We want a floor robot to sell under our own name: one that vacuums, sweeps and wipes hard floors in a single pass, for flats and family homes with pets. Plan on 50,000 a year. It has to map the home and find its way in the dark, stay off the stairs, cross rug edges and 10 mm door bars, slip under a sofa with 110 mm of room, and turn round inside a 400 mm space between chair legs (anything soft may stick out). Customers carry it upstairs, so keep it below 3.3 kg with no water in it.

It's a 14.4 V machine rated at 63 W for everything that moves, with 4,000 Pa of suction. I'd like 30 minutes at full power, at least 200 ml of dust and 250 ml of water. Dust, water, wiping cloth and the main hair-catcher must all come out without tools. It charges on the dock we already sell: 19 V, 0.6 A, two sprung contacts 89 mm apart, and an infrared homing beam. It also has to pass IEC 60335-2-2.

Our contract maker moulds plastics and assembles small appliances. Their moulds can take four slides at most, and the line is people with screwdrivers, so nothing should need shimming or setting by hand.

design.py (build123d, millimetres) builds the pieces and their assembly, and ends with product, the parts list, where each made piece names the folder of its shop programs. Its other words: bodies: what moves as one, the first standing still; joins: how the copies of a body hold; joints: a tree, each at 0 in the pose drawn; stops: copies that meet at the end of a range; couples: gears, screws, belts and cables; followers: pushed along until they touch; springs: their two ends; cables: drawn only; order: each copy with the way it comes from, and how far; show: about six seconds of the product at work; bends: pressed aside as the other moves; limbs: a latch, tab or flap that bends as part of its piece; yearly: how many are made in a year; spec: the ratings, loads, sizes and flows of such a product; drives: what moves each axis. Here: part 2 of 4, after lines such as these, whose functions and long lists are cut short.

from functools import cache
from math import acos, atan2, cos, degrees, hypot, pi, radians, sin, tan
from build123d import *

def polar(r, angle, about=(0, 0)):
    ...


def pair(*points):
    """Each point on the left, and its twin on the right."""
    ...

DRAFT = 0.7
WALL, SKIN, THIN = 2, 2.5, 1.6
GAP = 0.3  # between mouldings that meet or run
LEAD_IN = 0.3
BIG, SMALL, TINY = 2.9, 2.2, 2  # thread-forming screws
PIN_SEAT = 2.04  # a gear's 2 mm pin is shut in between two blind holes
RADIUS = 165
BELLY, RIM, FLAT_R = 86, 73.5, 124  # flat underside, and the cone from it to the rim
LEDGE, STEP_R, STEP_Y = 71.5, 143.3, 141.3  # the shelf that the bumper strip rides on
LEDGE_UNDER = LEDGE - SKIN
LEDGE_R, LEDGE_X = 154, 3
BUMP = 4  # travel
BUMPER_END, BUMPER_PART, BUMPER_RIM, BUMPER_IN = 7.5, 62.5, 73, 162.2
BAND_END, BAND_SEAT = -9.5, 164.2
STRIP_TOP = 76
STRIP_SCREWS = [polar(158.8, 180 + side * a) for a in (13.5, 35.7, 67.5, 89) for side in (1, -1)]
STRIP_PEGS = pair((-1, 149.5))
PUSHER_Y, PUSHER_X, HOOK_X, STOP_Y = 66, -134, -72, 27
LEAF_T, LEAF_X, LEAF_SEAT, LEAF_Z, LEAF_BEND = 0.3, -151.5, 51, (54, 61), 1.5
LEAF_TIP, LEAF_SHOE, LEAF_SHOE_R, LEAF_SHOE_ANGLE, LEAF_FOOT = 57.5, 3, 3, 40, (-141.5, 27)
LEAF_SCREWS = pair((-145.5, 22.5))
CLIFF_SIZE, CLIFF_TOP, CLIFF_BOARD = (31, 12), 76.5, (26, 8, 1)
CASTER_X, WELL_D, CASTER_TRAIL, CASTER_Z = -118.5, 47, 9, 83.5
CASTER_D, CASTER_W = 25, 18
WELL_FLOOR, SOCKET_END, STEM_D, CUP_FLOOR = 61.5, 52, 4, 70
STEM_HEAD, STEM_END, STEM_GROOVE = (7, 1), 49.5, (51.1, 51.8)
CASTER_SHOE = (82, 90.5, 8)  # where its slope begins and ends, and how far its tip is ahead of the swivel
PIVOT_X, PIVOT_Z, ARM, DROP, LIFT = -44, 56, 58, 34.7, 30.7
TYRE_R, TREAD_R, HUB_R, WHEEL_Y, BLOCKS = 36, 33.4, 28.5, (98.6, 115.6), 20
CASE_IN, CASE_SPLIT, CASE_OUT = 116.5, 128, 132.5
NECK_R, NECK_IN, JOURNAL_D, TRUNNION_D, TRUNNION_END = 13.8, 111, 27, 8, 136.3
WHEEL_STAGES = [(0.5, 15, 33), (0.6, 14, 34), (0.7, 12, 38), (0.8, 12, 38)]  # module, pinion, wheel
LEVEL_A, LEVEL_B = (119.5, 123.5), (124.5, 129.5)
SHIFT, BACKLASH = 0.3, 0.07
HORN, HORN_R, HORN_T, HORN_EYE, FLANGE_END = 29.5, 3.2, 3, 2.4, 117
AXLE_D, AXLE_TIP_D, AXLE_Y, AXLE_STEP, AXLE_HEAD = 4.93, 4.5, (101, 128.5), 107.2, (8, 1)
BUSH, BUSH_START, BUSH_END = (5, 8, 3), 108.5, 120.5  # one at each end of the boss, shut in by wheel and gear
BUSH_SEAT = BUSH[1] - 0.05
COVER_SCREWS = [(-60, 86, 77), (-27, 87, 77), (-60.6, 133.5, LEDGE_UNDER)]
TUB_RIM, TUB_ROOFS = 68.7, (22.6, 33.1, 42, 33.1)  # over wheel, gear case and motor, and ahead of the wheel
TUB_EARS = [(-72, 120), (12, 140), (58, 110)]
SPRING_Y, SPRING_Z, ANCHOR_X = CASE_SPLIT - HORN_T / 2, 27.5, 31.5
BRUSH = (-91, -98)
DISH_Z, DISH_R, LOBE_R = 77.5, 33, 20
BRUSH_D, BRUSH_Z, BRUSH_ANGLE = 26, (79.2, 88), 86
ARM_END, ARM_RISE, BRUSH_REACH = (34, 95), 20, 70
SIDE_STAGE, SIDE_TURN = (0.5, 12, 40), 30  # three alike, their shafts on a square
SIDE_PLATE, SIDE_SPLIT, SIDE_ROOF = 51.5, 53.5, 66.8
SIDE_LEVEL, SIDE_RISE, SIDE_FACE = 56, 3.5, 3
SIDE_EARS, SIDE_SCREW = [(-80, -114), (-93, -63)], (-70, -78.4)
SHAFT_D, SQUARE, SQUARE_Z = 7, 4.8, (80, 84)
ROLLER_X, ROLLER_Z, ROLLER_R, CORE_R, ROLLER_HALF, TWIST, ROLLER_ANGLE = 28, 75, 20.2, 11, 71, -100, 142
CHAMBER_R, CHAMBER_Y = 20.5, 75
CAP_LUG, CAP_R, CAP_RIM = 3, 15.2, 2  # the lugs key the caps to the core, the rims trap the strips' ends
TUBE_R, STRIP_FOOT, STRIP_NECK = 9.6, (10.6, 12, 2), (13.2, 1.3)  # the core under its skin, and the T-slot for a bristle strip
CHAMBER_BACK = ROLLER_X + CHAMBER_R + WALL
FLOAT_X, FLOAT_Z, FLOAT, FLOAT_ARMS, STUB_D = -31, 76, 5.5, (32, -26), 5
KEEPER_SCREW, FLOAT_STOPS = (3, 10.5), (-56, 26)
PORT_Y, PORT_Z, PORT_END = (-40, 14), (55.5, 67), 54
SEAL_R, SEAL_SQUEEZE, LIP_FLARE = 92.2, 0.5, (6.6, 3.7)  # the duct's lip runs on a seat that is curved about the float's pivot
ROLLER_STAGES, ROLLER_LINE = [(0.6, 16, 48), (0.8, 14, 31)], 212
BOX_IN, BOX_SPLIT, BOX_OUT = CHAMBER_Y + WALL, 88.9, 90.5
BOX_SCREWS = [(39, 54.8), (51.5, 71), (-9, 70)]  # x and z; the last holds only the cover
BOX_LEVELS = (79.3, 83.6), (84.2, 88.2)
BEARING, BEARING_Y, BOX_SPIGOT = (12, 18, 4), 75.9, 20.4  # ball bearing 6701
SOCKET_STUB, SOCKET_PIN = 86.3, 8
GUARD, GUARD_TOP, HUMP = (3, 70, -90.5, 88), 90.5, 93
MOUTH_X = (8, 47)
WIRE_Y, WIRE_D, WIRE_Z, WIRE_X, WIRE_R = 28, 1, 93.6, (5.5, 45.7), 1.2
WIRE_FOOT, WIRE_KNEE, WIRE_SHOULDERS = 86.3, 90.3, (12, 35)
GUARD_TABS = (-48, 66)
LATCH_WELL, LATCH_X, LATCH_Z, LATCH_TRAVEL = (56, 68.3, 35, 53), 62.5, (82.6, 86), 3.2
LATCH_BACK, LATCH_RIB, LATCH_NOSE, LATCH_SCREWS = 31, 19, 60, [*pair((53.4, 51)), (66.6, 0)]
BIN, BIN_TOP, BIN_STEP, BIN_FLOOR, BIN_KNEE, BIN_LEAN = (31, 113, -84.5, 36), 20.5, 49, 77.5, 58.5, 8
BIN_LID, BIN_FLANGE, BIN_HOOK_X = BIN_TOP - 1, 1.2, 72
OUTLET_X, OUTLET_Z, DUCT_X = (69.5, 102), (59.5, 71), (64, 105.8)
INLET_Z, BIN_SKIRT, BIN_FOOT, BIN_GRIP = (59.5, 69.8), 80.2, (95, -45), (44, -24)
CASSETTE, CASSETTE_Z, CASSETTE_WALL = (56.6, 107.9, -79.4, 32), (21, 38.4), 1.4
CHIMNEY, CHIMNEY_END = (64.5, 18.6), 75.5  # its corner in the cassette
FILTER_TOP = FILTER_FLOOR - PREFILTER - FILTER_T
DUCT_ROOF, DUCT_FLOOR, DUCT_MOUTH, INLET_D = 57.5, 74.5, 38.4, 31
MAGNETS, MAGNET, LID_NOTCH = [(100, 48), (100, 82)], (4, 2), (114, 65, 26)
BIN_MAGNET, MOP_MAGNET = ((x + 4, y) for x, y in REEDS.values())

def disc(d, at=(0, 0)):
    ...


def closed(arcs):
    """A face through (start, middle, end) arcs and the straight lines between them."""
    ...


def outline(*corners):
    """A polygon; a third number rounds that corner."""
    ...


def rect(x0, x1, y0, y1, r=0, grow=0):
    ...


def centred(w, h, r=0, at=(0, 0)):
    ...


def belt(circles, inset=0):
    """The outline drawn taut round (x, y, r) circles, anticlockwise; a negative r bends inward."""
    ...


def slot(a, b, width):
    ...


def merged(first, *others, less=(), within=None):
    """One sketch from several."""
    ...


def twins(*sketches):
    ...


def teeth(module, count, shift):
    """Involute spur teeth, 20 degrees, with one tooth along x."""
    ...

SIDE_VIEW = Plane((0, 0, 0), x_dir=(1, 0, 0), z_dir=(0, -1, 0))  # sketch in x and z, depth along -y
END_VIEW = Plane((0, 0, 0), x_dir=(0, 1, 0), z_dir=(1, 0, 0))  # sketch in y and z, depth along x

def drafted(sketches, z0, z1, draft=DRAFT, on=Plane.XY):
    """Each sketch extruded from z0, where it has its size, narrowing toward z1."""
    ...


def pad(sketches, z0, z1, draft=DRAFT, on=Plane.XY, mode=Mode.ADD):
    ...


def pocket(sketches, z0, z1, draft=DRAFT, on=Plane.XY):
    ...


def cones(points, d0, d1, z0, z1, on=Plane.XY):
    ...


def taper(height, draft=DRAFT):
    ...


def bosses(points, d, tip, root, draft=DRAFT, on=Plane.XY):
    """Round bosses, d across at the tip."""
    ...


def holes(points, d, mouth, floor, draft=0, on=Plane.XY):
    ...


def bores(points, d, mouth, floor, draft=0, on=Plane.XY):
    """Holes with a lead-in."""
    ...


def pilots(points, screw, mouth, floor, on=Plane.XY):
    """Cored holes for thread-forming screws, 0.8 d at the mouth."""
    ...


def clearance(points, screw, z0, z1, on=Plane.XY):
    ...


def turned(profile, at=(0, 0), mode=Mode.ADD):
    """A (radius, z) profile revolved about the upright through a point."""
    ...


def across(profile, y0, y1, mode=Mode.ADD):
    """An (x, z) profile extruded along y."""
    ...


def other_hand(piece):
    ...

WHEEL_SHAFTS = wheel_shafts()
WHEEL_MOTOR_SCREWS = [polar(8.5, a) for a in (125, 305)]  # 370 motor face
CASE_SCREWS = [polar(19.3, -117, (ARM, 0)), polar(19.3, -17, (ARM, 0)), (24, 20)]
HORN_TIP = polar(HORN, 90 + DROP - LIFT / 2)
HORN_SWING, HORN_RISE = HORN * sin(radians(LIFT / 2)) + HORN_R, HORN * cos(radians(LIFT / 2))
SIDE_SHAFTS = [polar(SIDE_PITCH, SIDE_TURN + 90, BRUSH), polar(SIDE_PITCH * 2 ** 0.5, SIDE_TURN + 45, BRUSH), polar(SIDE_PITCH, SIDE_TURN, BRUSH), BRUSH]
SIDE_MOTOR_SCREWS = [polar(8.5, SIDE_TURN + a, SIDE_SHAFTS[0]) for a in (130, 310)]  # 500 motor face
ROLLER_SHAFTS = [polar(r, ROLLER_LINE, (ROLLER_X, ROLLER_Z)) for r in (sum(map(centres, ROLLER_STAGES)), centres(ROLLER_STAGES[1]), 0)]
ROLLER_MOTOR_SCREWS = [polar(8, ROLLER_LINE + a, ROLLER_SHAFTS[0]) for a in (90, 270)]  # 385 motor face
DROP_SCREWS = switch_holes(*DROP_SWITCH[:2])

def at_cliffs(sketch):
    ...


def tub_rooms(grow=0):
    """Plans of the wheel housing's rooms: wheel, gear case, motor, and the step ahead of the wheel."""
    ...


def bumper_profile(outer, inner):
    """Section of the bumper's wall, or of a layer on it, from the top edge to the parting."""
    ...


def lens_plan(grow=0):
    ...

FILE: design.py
def make_bumper():
    wall = bumper_profile(RADIUS, BUMPER_IN)
    with BuildPart() as part:
        turned([wall[0], (*wall[1], 1.2), wall[2], (RADIUS - 0.13, BUMPER_RIM), (BUMPER_IN + 0.13, BUMPER_RIM), wall[3]])
        across([(-200, 0), (BUMPER_END - 2.2, 0), (BUMPER_END, BUMPER_PART), (BUMPER_END - 0.2, 80), (-200, 80)], -200, 200, Mode.INTERSECT)
        seat = Solid.make_cylinder(180, 20, Plane((0, 0, BUMPER_PART))) - Solid.make_cone(BAND_SEAT, BAND_SEAT - taper(20), 20, Plane((0, 0, BUMPER_PART)))
        add(seat & drafted(rect(-200, BAND_END + 0.3, -200, 200), 80, 60)[0], mode=Mode.SUBTRACT)
        # Bosses for the strip, and blades that hook under the ledge and press the switches
        pad([slot(p, (p[0] * 1.016, p[1] * 1.016), 5) for p in STRIP_SCREWS], BUMPER_PART, BUMPER_RIM)
        reach = lambda a: ((BUMPER_IN + 0.9) ** 2 - a * a) ** 0.5
        pad(twins(rect(-reach(PUSHER_Y), PUSHER_X, PUSHER_Y - 1.2, PUSHER_Y + 1.2), rect(HOOK_X - 1.2, HOOK_X + 1.2, 131, reach(HOOK_X))), BUMPER_PART, LEDGE_UNDER - GAP)
        ledge = LEDGE_X - (LEDGE_R ** 2 - (STOP_Y - 1.2) ** 2) ** 0.5
        pad(twins(rect(-reach(STOP_Y + 1.2), ledge - BUMP + 0.08, STOP_Y - 1.2, STOP_Y + 1.2)), BUMPER_PART, BUMPER_RIM - GAP)  # stops
        pilots(STRIP_SCREWS, SMALL, BUMPER_RIM, BUMPER_RIM - 7.5)
        pocket(lens_plan(0.1), -170, -130, 0, END_VIEW)
    return part.part


def make_bumper_lens():
    with BuildPart() as part:
        turned(bumper_profile(RADIUS, BUMPER_IN - 1.2))
        pad(lens_plan(2), -170, -130, 0, END_VIEW, Mode.INTERSECT)
        rebate = Solid.revolve(outline(*bumper_profile(RADIUS + 2, BUMPER_IN - 0.08)).moved(SIDE_VIEW.location), 360, Axis.Z)
        add(rebate - drafted(lens_plan(), -175, -125, 0, END_VIEW)[0], mode=Mode.SUBTRACT)  # flange
    return part.part


def make_bumper_band():
    with BuildPart() as part:
        turned([(0, BUMPER_PART + 0.1), (RADIUS + 0.6, BUMPER_PART + 0.1), (RADIUS + 0.6, BUMPER_RIM - 1.6), (RADIUS - 0.6, BUMPER_RIM - 0.1), (0, BUMPER_RIM - 0.1)], (-1.3, 0))
        add(Solid.make_cone(BAND_SEAT + 0.05, BAND_SEAT + 0.05 - taper(20), 20, Plane((0, 0, BUMPER_PART))), mode=Mode.SUBTRACT)
        pocket(rect(BAND_END, 200, -200, 200), 50, 80, 0)
    return part.part


def make_bumper_strip():
    side_notch = outline((-68.5, 120), (-68.5, 136, 1), (-52, 141.3, 2), (-48, 150, 4), (-9, 157.2, 4), (-8, 144), (-8, 120))
    nose_notch = outline((-135, 41), (-146, 39.5, 4), (-151, 33, 6), (-151, 21, 3), (-161, 14.5, 4), (-161, -14.5, 4), (-151, -21, 3), (-140, -22))
    with BuildPart() as part:
        turned([(140, BUMPER_RIM), (RADIUS - 0.1, BUMPER_RIM), (RADIUS - 0.1, STRIP_TOP, 2.4), (140, STRIP_TOP)])
        pocket([disc(2 * STEP_R + 1, (-BUMP - 0.2, 0)), slot(BRUSH, (BRUSH[0] - BUMP, BRUSH[1]), 2 * LOBE_R + 2.5), nose_notch, *twins(side_notch),
                outline((1.8, -140), (8.6, -170), (200, -170), (200, 170), (8.6, 170), (1.8, 140))], 70, 80, 0)
        pocket(at_cliffs(centred(CLIFF_SIZE[0] + 1.2, CLIFF_SIZE[1] + 1.2, 4)) + [f.moved(Pos(-BUMP, 0)) for f in at_cliffs(centred(CLIFF_SIZE[0] + 1, CLIFF_SIZE[1] + 1, 4))], 70, 80, 0)
        pad([disc(6, p) for p in STRIP_PEGS], BUMPER_RIM, LEDGE + 0.2, 0)  # shoes and pegs that run in the ledge
        pad([disc(3, p) for p in STRIP_PEGS], LEDGE + 0.2, LEDGE_UNDER, 0)
        pad([disc(2.4, polar(149.6, 180 + a)) for a in (-28, 28)], BUMPER_RIM, LEDGE + 0.2, 0)
        holes(STRIP_SCREWS, 5, STRIP_TOP + 1, BUMPER_RIM + 1.1)
        clearance(STRIP_SCREWS, SMALL, 70, 80)
        pocket(rect(-166, -160, -0.3, 0.3), STRIP_TOP + 1, STRIP_TOP - 0.25, 0)  # centre mark
    return part.part


def make_bumper_spring():
    """One strip with two leaves, and a foot bent off its middle."""
    outer, shoe = LEAF_BEND + LEAF_T, LEAF_SHOE_R + LEAF_T
    centre = (LEAF_X + shoe, LEAF_TIP)
    arc = lambda r: [Vector(*polar(r, 180 - LEAF_SHOE_ANGLE * f, centre)) for f in (0, 0.5, 1)]
    run = Vector(*polar(LEAF_SHOE, 90 - LEAF_SHOE_ANGLE))
    corner = lambda p: (p, None, p)
    leaf = closed([corner(Vector(LEAF_X, 0)), tuple(arc(shoe)), corner(arc(shoe)[2] + run), corner(arc(LEAF_SHOE_R)[2] + run), tuple(arc(LEAF_SHOE_R)[::-1]), corner(Vector(LEAF_X + LEAF_T, 0))])
    with BuildPart() as part:
        pad(twins(leaf), *LEAF_Z, 0)
        across([(LEAF_FOOT[0], LEAF_SEAT), (LEAF_X + LEAF_T, LEAF_SEAT, LEAF_BEND), (LEAF_X + LEAF_T, LEAF_Z[0] + 1), (LEAF_X, LEAF_Z[0] + 1),
                (LEAF_X, LEAF_SEAT - LEAF_T, outer), (LEAF_FOOT[0], LEAF_SEAT - LEAF_T)], -LEAF_FOOT[1], LEAF_FOOT[1])
        clearance(LEAF_SCREWS, SMALL, LEAF_SEAT - 1, LEAF_SEAT + 1)
    return part.part


# ---- Wheel modules; the left hand is drawn
def lead_notch():
    return drafted(rect(-55, -36, 66, 76), TUB_RIM + 1, PIVOT_Z - 6)[0]


def make_left_wheel_housing():
    roof, stop = TUB_ROOFS[1] - WALL, PIVOT_X - HORN_SWING - 0.05
    buttress = merged(rect(-65, stop, FLANGE_END - 0.5, CASE_SPLIT + 0.5), less=[rect(-66, stop - SKIN, FLANGE_END + 1.5, CASE_SPLIT - 1.5)])
    with BuildPart() as part:
        for room, height in zip(tub_rooms(WALL), TUB_ROOFS):
            pad(room, TUB_RIM, height - WALL)
        pad(rect(PIVOT_X - 6.5, PIVOT_X + 6.5, 134, TRUNNION_END + 2), TUB_RIM, PIVOT_Z - 6.5)
        pad([slot(TUB_EARS[0], (-64, TUB_EARS[0][1]), 8), slot(TUB_EARS[1], (TUB_EARS[1][0], 134), 8), slot(TUB_EARS[2], (52, TUB_EARS[2][1]), 8)], TUB_RIM, TUB_RIM - SKIN, 0)
        bosses(COVER_SCREWS[:2], 5, COVER_SCREWS[0][2], TUB_RIM)
        pad([disc(5.2, p) for p in COVER_SCREWS], TUB_RIM, TUB_RIM - 6)
        bosses(COVER_SCREWS[2:], 5, LEDGE_UNDER, TUB_RIM)
        bosses([(ANCHOR_X, SPRING_Y)], 5.6, SPRING_Z + 0.4, roof + 1)
        bosses(DROP_SCREWS, 4.7, roof, TUB_ROOFS[2])
        for room, height in zip(tub_rooms(), TUB_ROOFS):
            pocket(room, TUB_RIM, height)
        pad(rect(-59, -28.2, NECK_IN + 1, NECK_IN + 4.2), TUB_ROOFS[1] - 1, PIVOT_Z + 5)  # cradle for the neck
        bosses([(ANCHOR_X, SPRING_Y)], 5.4, roof + 7, roof + 1)
        bosses(DROP_SCREWS, 4.4, roof + 9, roof + 1)
        pad(buttress, roof + 1, TUB_ROOFS[2])  # the whole flange of the horn bears here while the robot stands on its wheels
        pad(buttress, roof + 1, roof - 3)
        pad(rect(-57, 25, SPRING_Y + 4, SPRING_Y + 4 + THIN), roof + 0.5, roof - 9)  # keeps the leads out of the spring
        for d, y0, y1 in ((JOURNAL_D + GAP, NECK_IN, CASE_IN), (TRUNNION_D + GAP, CASE_OUT, TRUNNION_END + 0.2)):
            across(belt([(PIVOT_X, PIVOT_Z, d / 2), (PIVOT_X, TUB_RIM + 0.1, d / 2 + 0.16)]) & rect(-90, 0, 0, TUB_RIM + 0.2), y0, y1, Mode.SUBTRACT)
        pocket(rect(stop, 2 * PIVOT_X - stop, FLANGE_END - 0.5, CASE_SPLIT + 0.5), roof - 1, roof + 3, 0)  # its ends stop the arm
        add(lead_notch(), mode=Mode.SUBTRACT)
        clearance(TUB_EARS, BIG, TUB_RIM - 4, TUB_RIM + 1)
        for x, y, z in COVER_SCREWS:
            pilots([(x, y)], SMALL, z, z - 5.6)
        pilots([(ANCHOR_X, SPRING_Y)], BIG, SPRING_Z + 0.4, SPRING_Z + 9.8)
        pilots(DROP_SCREWS, TINY, roof, roof + 7.8)
    return part.part


def make_right_wheel_housing():
    return other_hand(make_left_wheel_housing())


def case_plan(inset=0):
    first, third = WHEEL_SHAFTS[1], WHEEL_SHAFTS[3]
    return belt([(0, 0, NECK_R), (27, -NECK_R - 25, -25), (ARM, 0, 18.3), (*third, 16.3), (*first, 11.2)], inset)


def case_rim():
    return merged(case_plan(), *(disc(5.4, p) for p in CASE_SCREWS))


def make_left_gear_case():
    floor, axle = CASE_IN + WALL, [(ARM, 0)]
    with BuildPart() as part:
        pad(case_rim(), CASE_SPLIT, CASE_IN)
        pad(belt([(0, 0, HORN_SWING), (*HORN_TIP, HORN_R)]), CASE_SPLIT, CASE_SPLIT - HORN_T)  # horn for the spring
        pad(rect(-HORN_SWING, WALL - HORN_SWING, 5, HORN_RISE).rotate(Axis.Z, DROP - LIFT), CASE_SPLIT, FLANGE_END)  # its flange meets the stop one way and the drop switch the other
        add(cones([(0, 0)], JOURNAL_D, JOURNAL_D - 0.15, CASE_IN, NECK_IN))  # journal round the motor
        bosses(axle, 35.8, CASE_IN - 4, CASE_IN)  # hair ring
        holes(axle, 32.8, CASE_IN - 4, CASE_IN, DRAFT)
        holes([(0, 0)], 24.8, NECK_IN, CASE_IN, DRAFT)
        pocket(merged(case_plan(THIN), less=[disc(5.2, p) for p in CASE_SCREWS]), CASE_SPLIT, floor)
        bosses(axle, 11, BUSH_START, floor)
        bosses(axle, 11, BUSH_END, floor)
        bosses(WHEEL_SHAFTS[1:4], 4.4, LEVEL_A[0] - 0.2, floor)
        bores(axle, BUSH_SEAT, BUSH_END, BUSH_END - BUSH[2])
        bores(axle, BUSH_SEAT, BUSH_START, BUSH_START + BUSH[2])
        holes(axle, BUSH[1] - 1, BUSH_END, BUSH_START, DRAFT)
        bores(WHEEL_SHAFTS[1:4], PIN_SEAT, LEVEL_A[0] - 0.2, CASE_IN + 1)
        holes([(0, 0)], 6.7, CASE_IN - 1, floor + 1)
        holes(WHEEL_MOTOR_SCREWS, 3.3, CASE_IN - 1, floor + 1)
        holes([HORN_TIP], HORN_EYE, CASE_SPLIT + 1, CASE_SPLIT - 4)
        pilots(CASE_SCREWS, SMALL, CASE_SPLIT, CASE_SPLIT - 8)
    return part.part


def make_right_gear_case():
    return other_hand(make_left_gear_case())


def make_left_gear_cover():
    roof = CASE_OUT - WALL
    with BuildPart() as part:
        pad(case_plan(), CASE_SPLIT, CASE_OUT)
        fillet(part.faces().sort_by(Axis.Z)[-1].edges(), 2.5)
        pocket(case_plan(THIN), CASE_SPLIT, roof, 8)
        pad([disc(5.4, p) for p in CASE_SCREWS], CASE_SPLIT, CASE_SPLIT + 2.5, 0)
        add(cones([(0, 0)], TRUNNION_D, TRUNNION_D - 0.1, CASE_OUT, TRUNNION_END))
        holes([(0, 0)], TRUNNION_D - 3.4, roof, TRUNNION_END - 1.6, DRAFT)
        bosses(WHEEL_SHAFTS[1:4], 4.4, LEVEL_B[1] + 0.2, roof)
        bores(WHEEL_SHAFTS[1:4], PIN_SEAT, LEVEL_B[1] + 0.2, CASE_OUT - 0.8)
        holes([(ARM, 0)], 8, CASE_OUT + 1, CASE_OUT - 0.5)
        holes(CASE_SCREWS, 4.5, CASE_OUT + 1, CASE_SPLIT + 2)
        clearance(CASE_SCREWS, SMALL, CASE_SPLIT - 1, CASE_OUT)
    return part.part


def make_right_gear_cover():
    return other_hand(make_left_gear_cover())


def pinion(stage, z0, z1, shaft):
    """Pressed on a motor's knurled shaft."""
    with BuildPart() as part:
        pad(teeth(stage[0], stage[1], SHIFT), z0, z1, 0)
        bores([(0, 0)], shaft - 0.06, z0, z1 + 1)
    return part.part


def web(stage, z0, z1, hub):
    """Thins a wheel between its rim and its hub, from the face at z0."""
    rim = stage[0] * stage[2] / 2 - 3.6 * stage[0]
    if rim - hub > 1.5:
        pocket(disc(2 * rim) - disc(2 * hub), z0, z1, 0)


def cluster(before, after, wheel, pinion_end):
    """A wheel and the next stage's pinion in one piece, on a 2 mm pin."""
    outer, inner = wheel if pinion_end > wheel[1] else wheel[::-1]
    with BuildPart() as part:
        pad(teeth(before[0], before[2], -SHIFT), *wheel, 0)
        pad(teeth(after[0], after[1], SHIFT), inner, pinion_end, 0)
        web(before, outer, (outer + inner) / 2, 2.6)
        bores([(0, 0)], 2.15, min(wheel[0], pinion_end), max(wheel[1], pinion_end) + 1)
    return part.part


def make_wheel_pinion():
    return pinion(WHEEL_STAGES[0], LEVEL_A[0] - 0.5, LEVEL_A[1] + 0.4, 2)


def make_first_gear():
    return cluster(*WHEEL_STAGES[0:2], LEVEL_A, LEVEL_B[1])


def make_second_gear():
    return cluster(*WHEEL_STAGES[1:3], LEVEL_B, LEVEL_A[0])


def make_third_gear():
    return cluster(*WHEEL_STAGES[2:4], LEVEL_A, LEVEL_B[1])


def make_axle_gear():
    stage = WHEEL_STAGES[3]
    with BuildPart() as part:
        pad(teeth(stage[0], stage[2], -SHIFT), *LEVEL_B, 0)
        web(stage, LEVEL_B[1], LEVEL_B[0] + 2.2, 5.4)
        bosses([(0, 0)], 9, BUSH_END + 0.2, LEVEL_B[0])
        holes([(0, 0)], AXLE_HEAD[0] + 0.4, LEVEL_B[1] + 1, AXLE_Y[1])
        bores([(0, 0)], AXLE_D - 0.06, AXLE_Y[1], 115)
    return part.part


AXLE_PROFILE = [(0, AXLE_Y[0]), (AXLE_TIP_D / 2 - 0.3, AXLE_Y[0]), (AXLE_TIP_D / 2, AXLE_Y[0] + 0.5), (AXLE_TIP_D / 2, AXLE_STEP + 0.9), (AXLE_D / 2, AXLE_STEP + 1.5),
                (AXLE_D / 2, AXLE_Y[1]), (AXLE_HEAD[0] / 2, AXLE_Y[1]), (AXLE_HEAD[0] / 2, AXLE_Y[1] + AXLE_HEAD[1]), (0, AXLE_Y[1] + AXLE_HEAD[1])]


def make_axle():  # knurled under gear and wheel
    with BuildPart() as part:
        turned(AXLE_PROFILE)
    return part.part


def make_wheel_hub():
    a, b = WHEEL_Y
    lean = taper(b - a)
    with BuildPart() as part:
        turned([(0, a), (24.3, a), (24.3 + lean, b - WALL), (HUB_R - 1.8 - lean, b - WALL), (HUB_R - 1.8, a), (HUB_R, a), (HUB_R - lean, b), (22.5 + lean, b),
                (22.5, a + WALL, 1), (4.6, a + WALL, 0.5), (4.5, BUSH_START - 0.2), (0, BUSH_START - 0.2)])
        pad([rect(4, 23, -0.6, 0.6).rotate(Axis.Z, 60 * k) for k in range(6)], a + WALL, a + WALL + 3, 0)
        pocket(disc(11) - disc(8.6), a - 1, a + 0.5, 0)
        bores([(0, 0)], AXLE_TIP_D - 0.06, BUSH_START - 0.2, AXLE_Y[0])  # the axle is pressed home on its floor
    return part.part


def tread():
    """Three staggered rows of blocks."""
    row = (WHEEL_Y[1] - WHEEL_Y[0]) / 3
    block = merged(disc(2 * TYRE_R), within=outline((32, -3.2), (37, -2.8), (37, 2.8), (32, 3.2))).face()
    return [drafted([block.rotate(Axis.Z, 360 / BLOCKS * (n + (k + 1) % 2 / 2)) for n in range(BLOCKS)], WHEEL_Y[0] + k * row, WHEEL_Y[0] + (k + 1) * row, 0) for k in range(3)]


def make_tyre():
    a, b = WHEEL_Y
    up, down = outline((29.5, -2.6), (32.2, 0), (29.5, 2.6)), outline((32.3, -2.8), (29.7, 0), (32.3, 2.8))
    cells = [f.rotate(Axis.Z, 360 / BLOCKS * (k + half)) for k in range(BLOCKS) for f, half in ((up, 0), (down, 0.5))]
    with BuildPart() as part:
        turned([(HUB_R, a), (TREAD_R, a), (TREAD_R, b), (HUB_R - taper(b - a), b)])
        for row in tread():
            add(row)
        pocket(cells, a, a + 3, 0)
        pocket(cells, b, b - 3, 0)
    return part.part


# ---- Caster, about its swivel
def caster_hood(inset, top):
    low, high, wide = 74, 86.5, WELL_D / 2 - 1.1
    f = (top - low) / (high - low)
    return Solid.make_loft([Wire.make_circle(wide - inset, Plane((0, 0, low))), Wire.make_circle(wide + (15 - wide) * f - inset, Plane((-7 * f, 0, top)))], ruled=True)


def caster_shoe(inset):
    """A ramp ahead of the trailing wheel, or the room in it; it lifts the wheel onto door bars."""
    (start, end, tip), wide = CASTER_SHOE, WELL_D / 2 - 1.1 - inset
    rings = [(wide + 0.2, 0, CUP_FLOOR - WALL - inset / 2), (wide, 0, start - 0.57 * inset), (tip + 2 + inset, -2, end - 1.75 * inset)]
    body = Solid.make_loft([Wire.make_circle(r, Plane((x, 0, z))) for r, x, z in rings], ruled=True)
    return body & drafted(rect(CASTER_D / 2 - CASTER_TRAIL + 0.8 * inset, 30, -30, 30), 60, 95)[0]


def make_caster_cup():
    wide, half, back = WELL_D / 2 - 1.1, CASTER_W / 2 + 0.5, CASTER_D / 2 - CASTER_TRAIL + 0.8
    with BuildPart() as part:
        add(cones([(0, 0)], 2 * wide + 0.16, 2 * wide, CUP_FLOOR - WALL, 74))
        add(caster_hood(0, 86.5))
        add(caster_shoe(0))
        hollow = Compound(cones([(0, 0)], 2 * wide - 3.8, 2 * wide - 4, CUP_FLOOR - WALL, 74)) + caster_hood(2, 82)
        for room in (hollow, caster_shoe(2)):
            add(room - drafted(rect(-30, back + 1.7, -half - 1.7, half + 1.7), 90, 60)[0], mode=Mode.SUBTRACT)
        pocket(rect(-30, back + 0.15, -half - 0.15, half + 0.15, 1.5), 91, 74)
        pocket(rect(-17.5, back - 0.1, -half + 0.1, half - 0.1, 1.5), 74, CUP_FLOOR)
        bosses([(0, 0)], STEM_D + 4, WELL_FLOOR + 0.1, CUP_FLOOR - WALL)
        holes([(0, 0)], STEM_HEAD[0] + 0.4, CUP_FLOOR + 3, CUP_FLOOR - 0.6)
        bores([(0, 0)], STEM_D - 0.04, CUP_FLOOR - 0.6, 55)
        holes([(-CASTER_TRAIL, CASTER_Z)], 2.47, -30, 30, on=SIDE_VIEW)
    return part.part


def make_caster_half():
    """Two of them make the hollow roller; each one's peg is welded into the other's hole."""
    r, half = CASTER_D / 2, CASTER_W / 2
    crown = lambda inset: (Vector(r - inset, 0), Vector(r - 0.85 - inset, (half - inset) / 2), Vector(r - 3.6 - 0.4 * inset, half - inset))
    corner = lambda *p: (Vector(*p), None, Vector(*p))
    with BuildPart() as part:
        revolve(closed([crown(0), corner(0, half), corner(0, half - 1.8), crown(1.8)[::-1]]).moved(SIDE_VIEW.location), Axis.Z)
        pad(merged(disc(5.8), slot((0, -4.2), (0, 4.2), 3.8)), half - 1, 0)
        add(cones([(0, 4.2)], 1.84, 1.84, 0, -3))
        bores([(0, -4.2)], 1.8, 0, 3.5)
        bores([(0, 0)], 2.88, half, -1, 0.55)
        pocket(disc(2 * r - 10.5) - disc(6), half + 1, half - 0.4, 0)
    return part.part


STEM_PROFILE = [(0, STEM_END), (STEM_D / 2 - 0.3, STEM_END), (STEM_D / 2, STEM_END + 0.5), (STEM_D / 2, CUP_FLOOR - 0.6), (STEM_HEAD[0] / 2, CUP_FLOOR - 0.6),
                (STEM_HEAD[0] / 2, CUP_FLOOR - 0.6 + STEM_HEAD[1]), (0, CUP_FLOOR - 0.6 + STEM_HEAD[1])]


def make_caster_stem():  # grooved for a DIN 6799 3.2 clip
    with BuildPart() as part:
        turned(STEM_PROFILE)
        pocket(disc(6) - disc(3.2), *STEM_GROOVE, 0)
    return part.part


# ---- Side brush
def side_plan(inset=0):
    motor, first, second, out = SIDE_SHAFTS
    return belt([(*out, 12.8), (*second, 12.8), (*first, 12.8), (*motor, 13.2)], inset)


def side_ears():
    middle = ((SIDE_SHAFTS[1][0] + BRUSH[0]) / 2, (SIDE_SHAFTS[1][1] + BRUSH[1]) / 2)
    return [slot(p, ((p[0] + middle[0]) / 2, (p[1] + middle[1]) / 2), 8) for p in SIDE_EARS]


def make_side_case():
    seats = SIDE_LEVEL + SIDE_RISE + SIDE_FACE + 0.4, SIDE_LEVEL + 2 * SIDE_RISE + SIDE_FACE + 0.35
    with BuildPart() as part:
        pad(side_plan(), SIDE_SPLIT, SIDE_ROOF + THIN)
        pad(side_ears(), SIDE_SPLIT, SIDE_SPLIT + WALL, 0)
        pad([disc(6.6, p) for p in SIDE_EARS], SIDE_SPLIT, SIDE_ROOF)
        pad(disc(5.4, SIDE_SCREW), SIDE_SPLIT, SIDE_SPLIT + 7)
        bosses([BRUSH], 10.4, DISH_Z + 0.4, SIDE_ROOF + 1)
        pocket(side_plan(THIN), SIDE_SPLIT, SIDE_ROOF)
        bosses(SIDE_SHAFTS[1:2], 4.4, seats[0], SIDE_ROOF)
        bosses(SIDE_SHAFTS[2:3], 4.4, seats[1], SIDE_ROOF)
        bores([BRUSH], SHAFT_D + 0.48, SIDE_ROOF, DISH_Z + 1, DRAFT)
        bosses(SIDE_SHAFTS[1:3], 4.4, SIDE_ROOF + 3, SIDE_ROOF + 1)
        for shaft, mouth in zip(SIDE_SHAFTS[1:3], seats):
            bores([shaft], PIN_SEAT, mouth, SIDE_ROOF + 1.8)
        pilots([SIDE_SCREW], SMALL, SIDE_SPLIT, SIDE_SPLIT + 5.6)
        holes(SIDE_EARS, BIG + 0.7, SIDE_SPLIT, SIDE_ROOF + 1, DRAFT)
    return part.part


def make_side_plate():
    with BuildPart() as part:
        pad(merged(side_plan(), *side_ears(), disc(6.4, SIDE_SCREW)), SIDE_PLATE, SIDE_SPLIT, 0)
        pad(merged(side_plan(THIN + 0.1), less=[side_plan(2 * THIN), *(disc(7, p) for p in SIDE_MOTOR_SCREWS)]), SIDE_SPLIT, SIDE_SPLIT + 1.2, 0)  # spigot for the case
        bosses(SIDE_SHAFTS[1:2], 4.4, SIDE_LEVEL - 0.2, SIDE_SPLIT)
        bosses(SIDE_SHAFTS[2:3], 4.2, SIDE_LEVEL + SIDE_RISE - 0.2, SIDE_SPLIT)
        bosses([BRUSH], 4.2, SIDE_LEVEL + 2 * SIDE_RISE - 0.2, SIDE_SPLIT)
        for k in (0, 1):
            bores([SIDE_SHAFTS[k + 1]], PIN_SEAT, SIDE_LEVEL + k * SIDE_RISE - 0.2, SIDE_PLATE + 0.9)
        bores([BRUSH], 1.97, SIDE_LEVEL + 2 * SIDE_RISE - 0.2, SIDE_LEVEL)
        holes(SIDE_SHAFTS[:1], 6.7, SIDE_PLATE - 1, SIDE_SPLIT + 1)
        holes(SIDE_MOTOR_SCREWS, 2.3, SIDE_PLATE - 1, SIDE_SPLIT + 1)
        clearance(SIDE_EARS, BIG, SIDE_PLATE - 1, SIDE_SPLIT + 1)
        clearance([SIDE_SCREW], SMALL, SIDE_PLATE - 1, SIDE_SPLIT + 1)
    return part.part


def make_side_pinion():
    return pinion(SIDE_STAGE, SIDE_LEVEL - 1.2, SIDE_LEVEL + SIDE_FACE + 0.2, 2)


def make_side_gear():
    return cluster(SIDE_STAGE, SIDE_STAGE, (0, SIDE_FACE), SIDE_RISE + SIDE_FACE + 0.2)


def make_brush_shaft():
    level = SIDE_LEVEL + 2 * SIDE_RISE
    with BuildPart() as part:
        pad(teeth(SIDE_STAGE[0], SIDE_STAGE[2], -SHIFT), level, level + SIDE_FACE, 0)
        add(cones([(0, 0)], SHAFT_D + 2, SHAFT_D + 2, level + SIDE_FACE, SIDE_ROOF - 0.2))
        add(cones([(0, 0)], SHAFT_D + 0.25, SHAFT_D - 0.05, SIDE_ROOF - 0.2, SQUARE_Z[0]))
        pad(centred(SQUARE, SQUARE), *SQUARE_Z)
        bores([(0, 0)], 2.23, level, level + 11, 0.55)
        pilots([(0, 0)], SMALL, SQUARE_Z[1], SQUARE_Z[1] - 6.6)
    return part.part


def make_felt_washer():
    with BuildPart() as part:
        pad(disc(13.4) - disc(SHAFT_D - 0.3), 0, 1.5, 0)
    return part.part


def arm_line(offset=0):
    """Side view of a brush arm: level at the hub, then curving up to the root of its tuft."""
    knee = (18, ARM_END[1] - (ARM_END[0] - 18) * tan(radians(ARM_RISE + 12)))
    return [(6, knee[1] + offset), (knee[0], knee[1] + offset), (ARM_END[0], ARM_END[1] + offset)]


def tuft_plane(turn=0):
    return Plane(Rot(0, 0, turn) * Pos(ARM_END[0], 0, ARM_END[1]) * Rot(0, 90 - ARM_RISE, 0))


def make_tuft():
    """Nylon bristles, fanning out from the end of an arm."""
    length = (BRUSH_REACH - ARM_END[0]) / cos(radians(ARM_RISE))
    with BuildPart() as part:
        loft([Face(Wire.make_ellipse(w, 0.8 + z / 50, Plane((0, 0, z), x_dir=(0, 1, 0)))) for z, w in ((-3, 1.8), (0, 1.8), (length, 4.4))], ruled=True)
    return part.part


def make_side_brush():
    root, knee, end = arm_line()
    nose = [Vector(ARM_END[0], ARM_END[1]) + Vector(*polar(1.9, ARM_RISE + a)) for a in (90, -90)]
    arm = outline((root[0], root[1] - 1.6), (knee[0] + 0.5, knee[1] - 1.6, 22), tuple(nose[1])[:2], tuple(nose[0])[:2], (knee[0] - 0.5, knee[1] + 1.6, 19), (root[0], root[1] + 1.6))
    with BuildPart() as part:
        turned([(0, BRUSH_Z[0]), (BRUSH_D / 2, BRUSH_Z[0]), (BRUSH_D / 2 - 0.5, BRUSH_Z[1], 7.6), (0, BRUSH_Z[1])])
        add([drafted(arm, -2.9, 2.9, 0, SIDE_VIEW)[0].rotate(Axis.Z, 120 * k) for k in range(3)])
        turned([(5.2, BRUSH_Z[0]), (BRUSH_D / 2 - 2, BRUSH_Z[0]), (BRUSH_D / 2 - 2.4, BRUSH_Z[1] - 2.2, 4.5), (5.3, BRUSH_Z[1] - 2.2)], mode=Mode.SUBTRACT)
        holes([(0, 0)], SHAFT_D + 0.3, BRUSH_Z[0], SQUARE_Z[0] + 0.1)
        pocket(centred(SQUARE + 0.15, SQUARE + 0.15), SQUARE_Z[0], SQUARE_Z[1])
        holes([(0, 0)], 7.5, BRUSH_Z[1] + 1, SQUARE_Z[1] + 1.4, 5)
        clearance([(0, 0)], SMALL, SQUARE_Z[1] - 1, BRUSH_Z[1])
        add([make_tuft().moved(tuft_plane(120 * k).location) for k in range(3)], mode=Mode.SUBTRACT)
    return part.part


# ---- Roller module
def chamber(grow, top):
    """Side view of the roller's trough."""
    r = CHAMBER_R + grow
    return merged(belt([(ROLLER_X, ROLLER_Z, r), (ROLLER_X, 99, r + (0.3 if grow < 1 else -0.3))]), within=rect(-20, 80, 40, top))


def port_plan(grow=0):
    return rect(*PORT_Y, *PORT_Z, 2, grow)

def make_roller_housing():
    rim, outer = BELLY + GAP, CHAMBER_Y + WALL
    stub = FLOAT_Z - STUB_D / 2, FLOAT_Z + STUB_D / 2
    with BuildPart() as part:
        across(chamber(WALL - 0.2, rim), -outer, outer + 1)
        pocket(outline((outer, FLOAT_Z), (outer - taper(30), FLOAT_Z + 30), (90, FLOAT_Z + 30), (90, FLOAT_Z - 30), (outer - taper(30), FLOAT_Z - 30)), -20, 80, 0, END_VIEW)
        across(rect(CHAMBER_BACK - 2.5, CHAMBER_BACK, ROLLER_Z, GUARD_TOP - WALL - 0.1), -outer, outer - 0.2)
        # Pocket for the bearing block, and the lug that ends the float
        pad(rect(ROLLER_X - 8.8, ROLLER_X + 8.8, outer - 1, 86), FLOAT_Z, rim)
        pad(rect(ROLLER_X - 8.8, ROLLER_X + 8.8, outer - 1, 86), FLOAT_Z, ROLLER_Z - 8.8)
        pad(rect(ROLLER_X - 4, ROLLER_X + 4, 85, 91), FLOAT_Z, FLOAT_Z - 3, 0)
        for y in FLOAT_ARMS:
            across(slot((FLOAT_X, FLOAT_Z), (ROLLER_X - CHAMBER_R, FLOAT_Z), STUB_D), y - 2.1, y + 2.1)
            add(cones([(FLOAT_X, FLOAT_Z)], STUB_D, STUB_D, -y - 5.2, -y + 5.2, SIDE_VIEW))
        pad([rect(0.8, ROLLER_X - CHAMBER_R - 1, y - 6.5, y + 6.5) for y in GUARD_TABS], FLOAT_Z, FLOAT_Z + 3, 0)
        (x0, z0), (x1, z1) = BOX_SCREWS[:2]
        pad(rect(x0 - 2.4, x0 + 2.4, -outer - 1, 6 - outer), z0 + 4, z0 - 2.1)
        pad(rect(-outer - 1, 6 - outer, z1 - 2.4, z1 + 2.4), x1 - 4, x1 + 2.3, on=END_VIEW)
        pocket(rect(0, 80, -90, -outer), 40, 90, 0)
        pad(port_plan(THIN + 0.2), ROLLER_X + 2, PORT_END, on=END_VIEW)
        pad([rect(*sorted((side * (LATCH_NOSE - 2.7), side * CHAMBER_Y)), LATCH_Z[1] + 0.05, LATCH_Z[1] + 2.15) for side in (1, -1)], CHAMBER_BACK - 1, LATCH_X + 3, on=END_VIEW)  # catches for the latches
        room = Compound(drafted(chamber(0, 98), -CHAMBER_Y - 1, CHAMBER_Y + 1, 0, SIDE_VIEW)) & drafted(rect(-20, 80, -CHAMBER_Y - 0.3, CHAMBER_Y + 0.3), 99, 50)[0]
        add(room, mode=Mode.SUBTRACT)
        pocket(rect(ROLLER_X - 7.2, ROLLER_X + 7.2, outer, 84.3), rim + 1, ROLLER_Z - 7)
        pocket(rect(ROLLER_X - 2.6, ROLLER_X + 2.6, CHAMBER_Y - 1, outer + 1), rim + 1, ROLLER_Z - 2.5)
        pocket([rect(2.8, 5.6, y - 4.3, y + 4.3) for y in GUARD_TABS], FLOAT_Z - 1, FLOAT_Z + 3, 0)
        pocket(port_plan(), PORT_END + 0.1, ROLLER_X + 2, on=END_VIEW)
        holes([(ROLLER_X, ROLLER_Z)], BOX_SPIGOT + 0.2, outer + 1, CHAMBER_Y - 1, on=SIDE_VIEW)
        pilots(BOX_SCREWS[:2], SMALL, outer, outer - 5, SIDE_VIEW)
    return part.part


def make_pivot_keeper():
    with BuildPart() as part:
        pad(outline((-6, -14, 2), (7, -14, 2), (7, -4), (16, -3, 1), (16, 3, 1), (7, 4), (7, 14, 2), (-6, 14, 2)), 0, -WALL, 0)
        clearance(pair(KEEPER_SCREW), SMALL, 1, -3)
    return part.part


def box_outline(inset=0):
    motor, middle, out = ROLLER_SHAFTS
    return merged(belt([(*motor, 13), (*middle, 17.2)], inset), belt([(*middle, 17.1), (*out, 15.4)], inset))


def make_roller_gear_case():  # z counts toward the robot's right
    motor, middle, out = ROLLER_SHAFTS
    floor = BOX_IN + 1.8
    with BuildPart() as part:
        pad(box_outline(), BOX_SPLIT, BOX_IN)
        pad([slot(p, ((p[0] + 0.5 * out[0]) / 1.5, (p[1] + 0.5 * out[1]) / 1.5), 5.6) for p in BOX_SCREWS[:2]] + [disc(5.6, BOX_SCREWS[2])], BOX_SPLIT, BOX_IN)
        pocket(box_outline(THIN), BOX_SPLIT, floor)
        add(cones([out], BOX_SPIGOT, BOX_SPIGOT, floor, CHAMBER_Y + 0.1))
        bosses([middle], 4.4, BOX_LEVELS[0][0] - 0.2, floor)
        bores([out], BEARING[1] - 0.05, floor, BEARING_Y)
        holes([out], BEARING[1] - 1.6, floor, CHAMBER_Y - 1)
        bores([middle], PIN_SEAT, BOX_LEVELS[0][0] - 0.2, BOX_IN + 0.8)
        holes([motor], 10.2, BOX_IN - 1, floor + 1)
        holes(ROLLER_MOTOR_SCREWS, 2.8, BOX_IN - 1, floor + 1)
        holes(BOX_SCREWS[:2], SMALL + 0.7, BOX_SPLIT, BOX_IN - 1, DRAFT)
        pilots(BOX_SCREWS[2:], SMALL, BOX_SPLIT, BOX_SPLIT - 7)
    return part.part


def make_roller_gear_cover():
    motor, middle, out = ROLLER_SHAFTS
    with BuildPart() as part:
        pad(merged(box_outline().face(), *(slot(p, ((p[0] + 0.5 * out[0]) / 1.5, (p[1] + 0.5 * out[1]) / 1.5), 5.6) for p in BOX_SCREWS[:2]), disc(5.6, BOX_SCREWS[2])), BOX_SPLIT, BOX_OUT, 0)
        bosses([middle], 4.4, BOX_LEVELS[1][1] + 0.2, BOX_SPLIT)
        bosses([out], 5, SOCKET_STUB + 0.2, BOX_SPLIT)
        bores([out], 1.95, BOX_OUT, SOCKET_STUB)
        bosses([middle], 4.4, BOX_OUT + 2.4, BOX_OUT)
        bores([middle], PIN_SEAT, BOX_LEVELS[1][1] + 0.2, BOX_OUT + 1.5)
        clearance(BOX_SCREWS, SMALL, BOX_SPLIT - 1, BOX_OUT + 1)
    return part.part


def make_roller_pinion():
    return pinion(ROLLER_STAGES[0], BOX_LEVELS[1][0] - 1.5, BOX_LEVELS[1][1] + 0.2, 2.3)


def make_roller_gear():
    return cluster(*ROLLER_STAGES, BOX_LEVELS[1], BOX_LEVELS[0][0])


def make_roller_socket():
    """Runs in a sealed ball bearing on one side of its teeth, and on a steel pin in the cover on the other."""
    stage, level, shoulder = ROLLER_STAGES[1], BOX_LEVELS[0], BEARING_Y + BEARING[2]
    with BuildPart() as part:
        pad(teeth(stage[0], stage[2], -SHIFT), *level, 0)
        web(stage, level[1], level[1] - 1.5, 5.6)
        pocket(disc(BEARING[1] + 1.2), level[0], shoulder + 0.4, 0)
        turned([(0, CHAMBER_Y + 0.1), (BEARING[0] / 2 - LEAD_IN, CHAMBER_Y + 0.1), (BEARING[0] / 2 + 0.01, CHAMBER_Y + 0.6), (BEARING[0] / 2 + 0.01, shoulder),
                (BEARING[0] / 2 + 0.7, shoulder), (BEARING[0] / 2 + 0.7, shoulder + 1), (0, shoulder + 1)])
        bosses([(0, 0)], 5, SOCKET_STUB, level[1])
        pocket(centred(6.5, 6.5), CHAMBER_Y, CHAMBER_Y + 5.7)
        bores([(0, 0)], 2.15, SOCKET_STUB, BOX_OUT - SOCKET_PIN - 0.5)
    return part.part


def make_roller_core():
    """Along z, like the pieces on it."""
    r = TUBE_R - THIN
    with BuildPart() as part:
        turned([(TUBE_R, -ROLLER_HALF), (TUBE_R, ROLLER_HALF), (r, ROLLER_HALF), (r - taper(ROLLER_HALF, 0.6), 0.8), (0, 0.8), (0, -0.8), (r - taper(ROLLER_HALF, 0.6), -0.8), (r, -ROLLER_HALF)])
        for side in (1, -1):
            pocket(centred(3 * TUBE_R, CAP_LUG + 0.2), side * ROLLER_HALF, side * (ROLLER_HALF - CAP_LUG), 0)
    return part.part


def roller_cap():
    """Plug, driving lugs and hair shield with its rim, for the cap that is being built."""
    plug, rim = TUBE_R - THIN - 0.05, ROLLER_HALF - CAP_RIM
    turned([(0, ROLLER_HALF), (plug - 1.7, ROLLER_HALF), (plug - 1.55, ROLLER_HALF - 8), (plug - taper(8, 0.8), ROLLER_HALF - 8), (plug, ROLLER_HALF), (CAP_R - 1.4, ROLLER_HALF),
            (CAP_R - 1.2, rim), (CAP_R - 0.1, rim), (CAP_R, ROLLER_HALF + 1.8), (0, ROLLER_HALF + 1.8)])
    pad([rect(plug - 1, TUBE_R - 0.2, -CAP_LUG / 2, CAP_LUG / 2).rotate(Axis.Z, a) for a in (0, 180)], ROLLER_HALF, ROLLER_HALF - CAP_LUG + 0.2, 1)


def make_drive_cap():
    with BuildPart() as part:
        roller_cap()
        pad(centred(6.2, 6.2), ROLLER_HALF + 1.8, CHAMBER_Y + 5, 2)
        holes([(0, 0)], 3, ROLLER_HALF - 1, CHAMBER_Y + 3.5, DRAFT)
    return part.part


def make_idle_cap():
    with BuildPart() as part:
        roller_cap()
        bosses([(0, 0)], 6.4, ROLLER_HALF - 6, ROLLER_HALF)
        bosses([(0, 0)], 6.4, CHAMBER_Y - 0.6, ROLLER_HALF + 1)
        bores([(0, 0)], 2.97, CHAMBER_Y - 0.6, ROLLER_HALF - 4)
    return part.part


def make_bearing_block():
    with BuildPart() as part:
        pad(rect(-6.8, 6.8, -6.9, 15.8, 1.5), 0, 6.2)
        pocket(rect(-5.2, 5.2, -5.3, 14.2, 0.8) - disc(6.6) - rect(-0.6, 0.6, -8, 16), 0, 3, 0)
        bores([(0, 0)], 3.15, 6.2, -1)
    return part.part


def chevron(section):
    """A section wound along the core, one way to the middle and back to the other end."""
    length = ROLLER_HALF - 0.3
    half = Solid.extrude_linear_with_rotation(section, (0, 0, 0), (0, 0, length), TWIST)
    with BuildPart() as part:
        add([half, half.mirror(Plane.XY)])
        for side in (1, -1):
            pocket(disc(3 * ROLLER_R) - disc(2 * (WIRE_Z - ROLLER_Z - 1.3)), side * (WIRE_Y - 2.6), side * (WIRE_Y + 2.6), 0)  # passes the guard's wires
            pocket(disc(3 * ROLLER_R) - disc(2 * CAP_R - 2.9), side * (ROLLER_HALF - CAP_RIM - GAP), side * ROLLER_HALF, 0)  # passes under the cap's rim
    return part.part


def make_blade():
    """A soft skin moulded all round the core, with both blades and a T-slot for each bristle strip."""
    (floor, roof, wide), (top, narrow), tip = STRIP_FOOT, STRIP_NECK, ROLLER_R - 0.3
    blade = [(CORE_R - 1, -2), (CORE_R + 1.5, -0.8), (tip, -0.8), (tip, 0.8), (CORE_R + 1.5, 0.8), (CORE_R - 1, 2)]
    flank = [(CORE_R - 2, wide + 2), (top, wide + 1), (top, narrow), (roof, narrow), (roof, wide), (floor, wide)]
    channel = [(y, x) for x, y in flank] + [(-y, x) for x, y in flank[::-1]]
    ribs = [outline(*shape).rotate(Axis.Z, a) for shape in (blade, channel) for a in (0, 180)]
    slots = [rect(-wide, wide, floor, roof).rotate(Axis.Z, a) for a in (0, 180)]
    with BuildPart() as part:
        add(chevron(merged(disc(2 * CORE_R), *ribs, less=slots).face()))
        holes([(0, 0)], 2 * TUBE_R, -ROLLER_HALF, ROLLER_HALF)
    return part.part


def make_bristle_row():
    """A strip brush on a T-shaped back."""
    (floor, roof, wide), (top, narrow) = STRIP_FOOT, STRIP_NECK
    flank = [(floor + 0.05, wide - 0.05), (roof - 0.05, wide - 0.05), (roof - 0.05, narrow - 0.05), (top + 0.1, narrow - 0.05), (ROLLER_R - 0.2, 2.8)]
    return chevron(outline(*((x, -y) for x, y in flank), *flank[::-1]))


def guard_profile(down=0):
    return [(GUARD[0], 88.3 - down), (MOUTH_X[0], 88.3 - down), (19, HUMP - down), (44, HUMP - down), (MOUTH_X[1] + 1, GUARD_TOP - down), (GUARD[1], GUARD_TOP - down)]


def latch_well(grow=0):
    return rect(*LATCH_WELL, 0, grow)


def make_guard():
    under, x = LATCH_Z[0] - 0.2, GUARD[0]
    tab = outline((x + 0.02, 87), (x + 1.7, 87), (x + 1.5, FLOAT_Z - 2.6), (x + 0.2, FLOAT_Z - 2.6), (x - 1, FLOAT_Z - 0.6), (x - 1, FLOAT_Z - 0.05), (x - 0.13, FLOAT_Z - 0.05))
    with BuildPart() as part:
        across(guard_profile() + guard_profile(WALL)[::-1], *GUARD[2:])
        pocket(rect(*MOUTH_X, -CHAMBER_Y, CHAMBER_Y), 80, 100, 0)
        # Skirts, latch wells and ribs
        pad([rect(GUARD[1] - 1.7, GUARD[1] - 0.05, GUARD[2] + 0.1, GUARD[3] - 0.1), rect(55, GUARD[1] - 1, GUARD[2] + 0.05, GUARD[2] + 1.7), rect(52, GUARD[1] - 1, GUARD[3] - 1.7, GUARD[3] - 0.05),
             *twins(latch_well(1.55), rect(LATCH_X - 4, LATCH_X + 4, LATCH_RIB - THIN, LATCH_RIB))], GUARD_TOP - 1, under)
        bosses(LATCH_SCREWS, 4.6, under, GUARD_TOP - 1)
        pocket(twins(latch_well()), GUARD_TOP + 0.1, under - 1)
        pocket(twins(rect(LATCH_X - 3.3, LATCH_X + 3.3, LATCH_BACK, LATCH_NOSE)), under - 0.1, LATCH_Z[1] + 0.2)
        for y in GUARD_TABS:
            add(drafted(tab, -y - 5, 5 - y, 0, SIDE_VIEW)[0] & drafted(rect(-5, 10, y - 4, y + 4), 87, 70)[0])
        pocket([rect(56, 67, -86, -82), rect(MOUTH_X[1] + 2, GUARD[1] + 1, -66.3, -65.7)], GUARD_TOP + 1, GUARD_TOP - 0.4, 0)
        for y in (WIRE_Y, -WIRE_Y):
            across([(44.2, WIRE_FOOT), (48.2, WIRE_FOOT), (48.2, 89.5), (MOUTH_X[1], 89.5), (MOUTH_X[1], 88.5), (44.2, 88.5)], y - 2, y + 2)
        pad(twins(centred(3, 3.2, 0.5, (WIRE_X[0], WIRE_Y))), 88, WIRE_KNEE - 1)  # studs round the wires' front feet
        holes(pair(*((x, WIRE_Y) for x in WIRE_X)), WIRE_D + 0.1, 85, 95)
        pilots(LATCH_SCREWS, SMALL, under, under + 6)
    return part.part


def wire_path():
    return [(WIRE_X[0], WIRE_FOOT), (WIRE_X[0], WIRE_KNEE), *((x, WIRE_Z) for x in WIRE_SHOULDERS), (WIRE_X[1], WIRE_KNEE - 0.6), (WIRE_X[1], WIRE_FOOT)]


def make_guard_wire():
    with BuildPart() as part:
        with BuildLine(Plane.XZ) as line:
            FilletPolyline(*wire_path(), radius=WIRE_R)
        with BuildSketch(Plane((WIRE_X[0], 0, WIRE_FOOT))):
            Circle(WIRE_D / 2)
        sweep(path=line.wire())
    return part.part


def make_scraper():
    with BuildPart() as part:
        across([(MOUTH_X[1] - 0.05, 88.6), (MOUTH_X[1] - 0.05, 91.6), (43.4, 94.2), (42.2, 94.2), (44.5, 88.6)], 0.2 - CHAMBER_Y, CHAMBER_Y - 0.2)
        pocket(twins(rect(40, MOUTH_X[1] + 1, WIRE_Y - 0.7, WIRE_Y + 0.7)), 88, 92.2, 0)  # passes the wires
    return part.part


def make_latch():
    """Drawn for the left; the right one is the same piece, turned about."""
    middle = sum(LATCH_Z) / 2 + 0.2
    with BuildPart() as part:
        pad(rect(-3, 3, LATCH_BACK, LATCH_NOSE), *LATCH_Z, 0)
        pad(rect(-4.5, 4.5, LATCH_BACK, LATCH_WELL[2] - 1.65), *LATCH_Z, 0)  # stops it in its well
        pad(centred(10, 4, 1.2, (0, 43)), middle, GUARD_TOP + 0.9)
        fillet(part.faces().sort_by(Axis.Z)[-1].edges(), 0.9)
        pad(centred(3, 8, 0.8, (0, 45)), middle, GUARD_TOP - 1.5)  # rib behind the grip
        add(cones([(0, middle)], 2.6, 2.6, -LATCH_BACK, -LATCH_RIB - LATCH_TRAVEL, SIDE_VIEW))  # guides the spring
        pocket(outline((LATCH_NOSE - 2.4, LATCH_Z[0]), (LATCH_NOSE, middle), (LATCH_NOSE + 1, middle), (LATCH_NOSE + 1, LATCH_Z[0])), -4, 4, 0, END_VIEW)  # lead-in
    return part.part


def make_latch_cover():
    with BuildPart() as part:
        pad(merged(rect(LATCH_WELL[0] - 1.5, GUARD[1] - 0.3, -56.5, 56.5, 1), *twins(rect(CHAMBER_BACK + 0.4, LATCH_X, 43, 56.5, 1))), LATCH_Z[0] - 0.2, LATCH_Z[0] - 2, 0)
        clearance(LATCH_SCREWS, SMALL, 78, 84)
    return part.part


def inlet_plane():
    """The bin's leaning front wall: x across the robot, y up the wall, z into the bin."""
    return Plane((BIN_KNEE, 0, BIN_STEP), x_dir=(0, 1, 0), z_dir=(cos(radians(BIN_LEAN)), 0, -sin(radians(BIN_LEAN))))


def make_suction_duct():
    """A sleeve stretched over the neck, with a thin lip that rings the bin's inlet and stays on its seat through the whole float."""
    root, (up, down) = -3.4, LIP_FLARE
    a, b = ((z - BIN_STEP + root * sin(radians(BIN_LEAN))) / cos(radians(BIN_LEAN)) for z in PORT_Z)
    throat = lambda grow, x: port_plan(grow).moved(END_VIEW.location * Pos(0, 0, x))
    lip = lambda grow, flare, depth: rect(*PORT_Y, a - flare * (up - down), b, 2, grow + flare * down).moved(inlet_plane().location * Pos(0, 0, depth))
    with BuildPart() as part:
        pad(port_plan(THIN + 1.2), CHAMBER_BACK + 0.3, PORT_END + 1.1, 0, END_VIEW)
        loft([throat(1.1, PORT_END + 0.5), lip(1.1, 0, root), lip(0.8, 1, 0.4)], ruled=True)
        loft([throat(0, PORT_END - 1), lip(0, 0, root), lip(0, 1, 0.4)], ruled=True, mode=Mode.SUBTRACT)
        pocket(port_plan(THIN - 0.4), CHAMBER_BACK, PORT_END + 0.05, 0, END_VIEW)
        across(disc(2 * (SEAL_R + SEAL_SQUEEZE), (FLOAT_X, FLOAT_Z)), -60, 60, Mode.INTERSECT)
    return part.part


# ---- Bin, filter and fan ducts
def bin_body(inset, top):
    """The bin's outer body, or the room in it."""
    plane = inlet_plane().offset(inset)
    with BuildPart() as part:
        pad(rect(*BIN, 4, -inset - taper(top - BIN_TOP)), top, BIN_FLOOR - inset)
        add(drafted(centred(300, 200), 0, -100, 0, plane)[0] & drafted(centred(400, 400), BIN_STEP - inset, 90, 0)[0], mode=Mode.SUBTRACT)
    return part.part


def inlet_plan():
    return rect(*PORT_Y, *INLET_Z, 2)


def make_bin():
    back = CHIMNEY[1] + taper(BIN_FLOOR - CASSETTE_Z[0], 0.55)
    rails = [rect(x0, x1, back - 1.9, back - 0.05) for x0, x1 in ((BIN_KNEE, CHIMNEY[0] + 3.5), (CASSETTE[1] - 4, BIN[1]))]
    rests = [rect(x, x + 1.9, BIN[2], CASSETTE[2] + 3) for x in (CHIMNEY[0] + 4, CASSETTE[1] - 10)]
    guides = [rect(x0, x1, y, y + 1.9) for x0, x1 in ((CASSETTE[0] - 5, CASSETTE[0] + 0.1), (CASSETTE[1] - 0.4, BIN[1])) for y in (CASSETTE[2] + 10, PORT_Y[1] - 10)]
    arc = tuple(Vector(FLOAT_X + (SEAL_R ** 2 - (FLOAT_Z - z) ** 2) ** 0.5, z) for z in (BIN_STEP - 0.5, INLET_Z[0], FLOAT_Z - 1))
    foot, corner = arc[2].X, lambda *p: (Vector(*p), None, Vector(*p))
    seat = closed([arc, corner(foot + 0.06, BIN_SKIRT), corner(foot + 1.8, BIN_SKIRT), corner(foot + 1.9, BIN_FLOOR - 0.5), corner(BIN_KNEE + 1, BIN_STEP - 0.5)])
    with BuildPart() as part:
        add(bin_body(0, BIN_TOP))
        pad(rect(*BIN, 4, BIN_FLANGE), BIN_TOP, BIN_TOP + BIN_FLANGE, 0)
        across(seat, PORT_Y[0] - 6, PORT_Y[1] + 6)  # for the duct's lip
        add(bin_body(THIN + 0.2, BIN_TOP - 1), mode=Mode.SUBTRACT)
        ribs = drafted(rails, BIN_FLOOR - 1, BIN_STEP - 1, 0.55) + drafted(rests, BIN_FLOOR - 1, CASSETTE_Z[1] + 0.05, 0.55)
        ribs += drafted(guides[:2], BIN_STEP - 1, CASSETTE_Z[1] - 4, 0.55) + drafted(guides[2:], BIN_FLOOR - 1, CASSETTE_Z[1] - 4, 0.55)
        add(Compound(ribs) & bin_body(1, BIN_TOP))  # hold the cassette against its two seals
        pad(outline((BIN[3] - 0.8, BIN_STEP + 1.4), (BIN[3] + 0.65, BIN_STEP + 3.4), (BIN[3] + 0.65, BIN_STEP + 3.9), (BIN[3] - 0.8, BIN_STEP + 6.6)), 78, 90, 0, END_VIEW)  # detent, ramped both ways
        pocket(outline((BIN[3], DUCT_FLOOR - 1.2), (BIN[3], BIN_FLOOR + 1), (BIN[3] - 2.5, BIN_FLOOR + 1)), BIN_KNEE, BIN[1], 0, END_VIEW)  # leads in over the gasket
        bosses([BIN_MAGNET], MAGNET[0] + 3, BIN_SKIRT, BIN_FLOOR)
        bosses([BIN_FOOT], 4.6, BIN_SKIRT, BIN_FLOOR)  # takes the sprue, and lets the bin stand level
        holes([BIN_MAGNET], MAGNET[0] + 0.1, BIN_SKIRT, BIN_SKIRT - MAGNET[1])
        pocket(inlet_plan(), BIN_KNEE - 2, BIN_KNEE + 6, 0, END_VIEW)
        pocket(rect(*OUTLET_X, *OUTLET_Z, 2), -BIN[3] - 1, -BIN[3] + 3, 0, SIDE_VIEW)
        pocket(rect(*OUTLET_X, *OUTLET_Z, 2, 0.7), -BIN[3], -BIN[3] + 1.6, 30, SIDE_VIEW)
    return part.part


def beside_bin(half, near, far):
    """A strip along each side of the bin, so far out from its rim."""
    return [rect(BIN_HOOK_X - half, BIN_HOOK_X + half, y + side * near, y + side * far) for y, side in ((BIN[2], -1), (BIN[3], 1))]


def make_bin_lid():
    """Two sprung bars hook under the bin's flange and squeeze the gasket."""
    top, catch, barb, bar = BIN_LID - WALL, BIN_TOP + BIN_FLANGE, BIN_FLANGE - 0.7, BIN_FLANGE + 0.15
    with BuildPart() as part:
        pad(rect(*BIN, 4, -THIN - 0.35), BIN_LID, BIN_LID + 3)
        pocket(rect(*BIN, 4, -2 * THIN), BIN_LID + 4, BIN_LID, 0)
        pad(merged(rect(*BIN, 4, BIN_FLANGE), *beside_bin(22, 0, bar + THIN), less=beside_bin(18, barb, bar)), BIN_LID, top, 0)
        pad(beside_bin(22, bar, bar + THIN), BIN_LID, catch + 1.2)
        for y, side in ((BIN[2], -1), (BIN[3], 1)):
            pad(outline(*((y + side * out, catch + z) for out, z in ((barb, 0), (bar + 0.5, 0), (bar + 0.5, 1.2), (bar, 1.2), (barb, 0.2)))), BIN_HOOK_X - 8, BIN_HOOK_X + 8, 0, END_VIEW)
        pad([rect(x - 0.6, x + 0.6, CASSETTE[2] + 6, CHIMNEY[1] - 5) for x in (CASSETTE[0] + 15, CASSETTE[1] - 15)], BIN_LID, FILTER_TOP - 0.05)  # hold the filter down
        wells = [(BIN_GRIP[0], BIN_GRIP[1] + side * 15) for side in (1, -1)]  # for finger and thumb
        pad([centred(18, 24, 6, p) for p in wells], BIN_LID, BIN_LID + 10)
        pocket([centred(14.6, 20.6, 4.3, p) for p in wells], top - 0.1, BIN_LID + 8.3)
    return part.part


def make_bin_lid_gasket():
    with BuildPart() as part:
        pad(rect(*BIN, 4, BIN_FLANGE) - rect(*BIN, 4, -THIN - 0.25), 0, 1.5, 0)
    return part.part
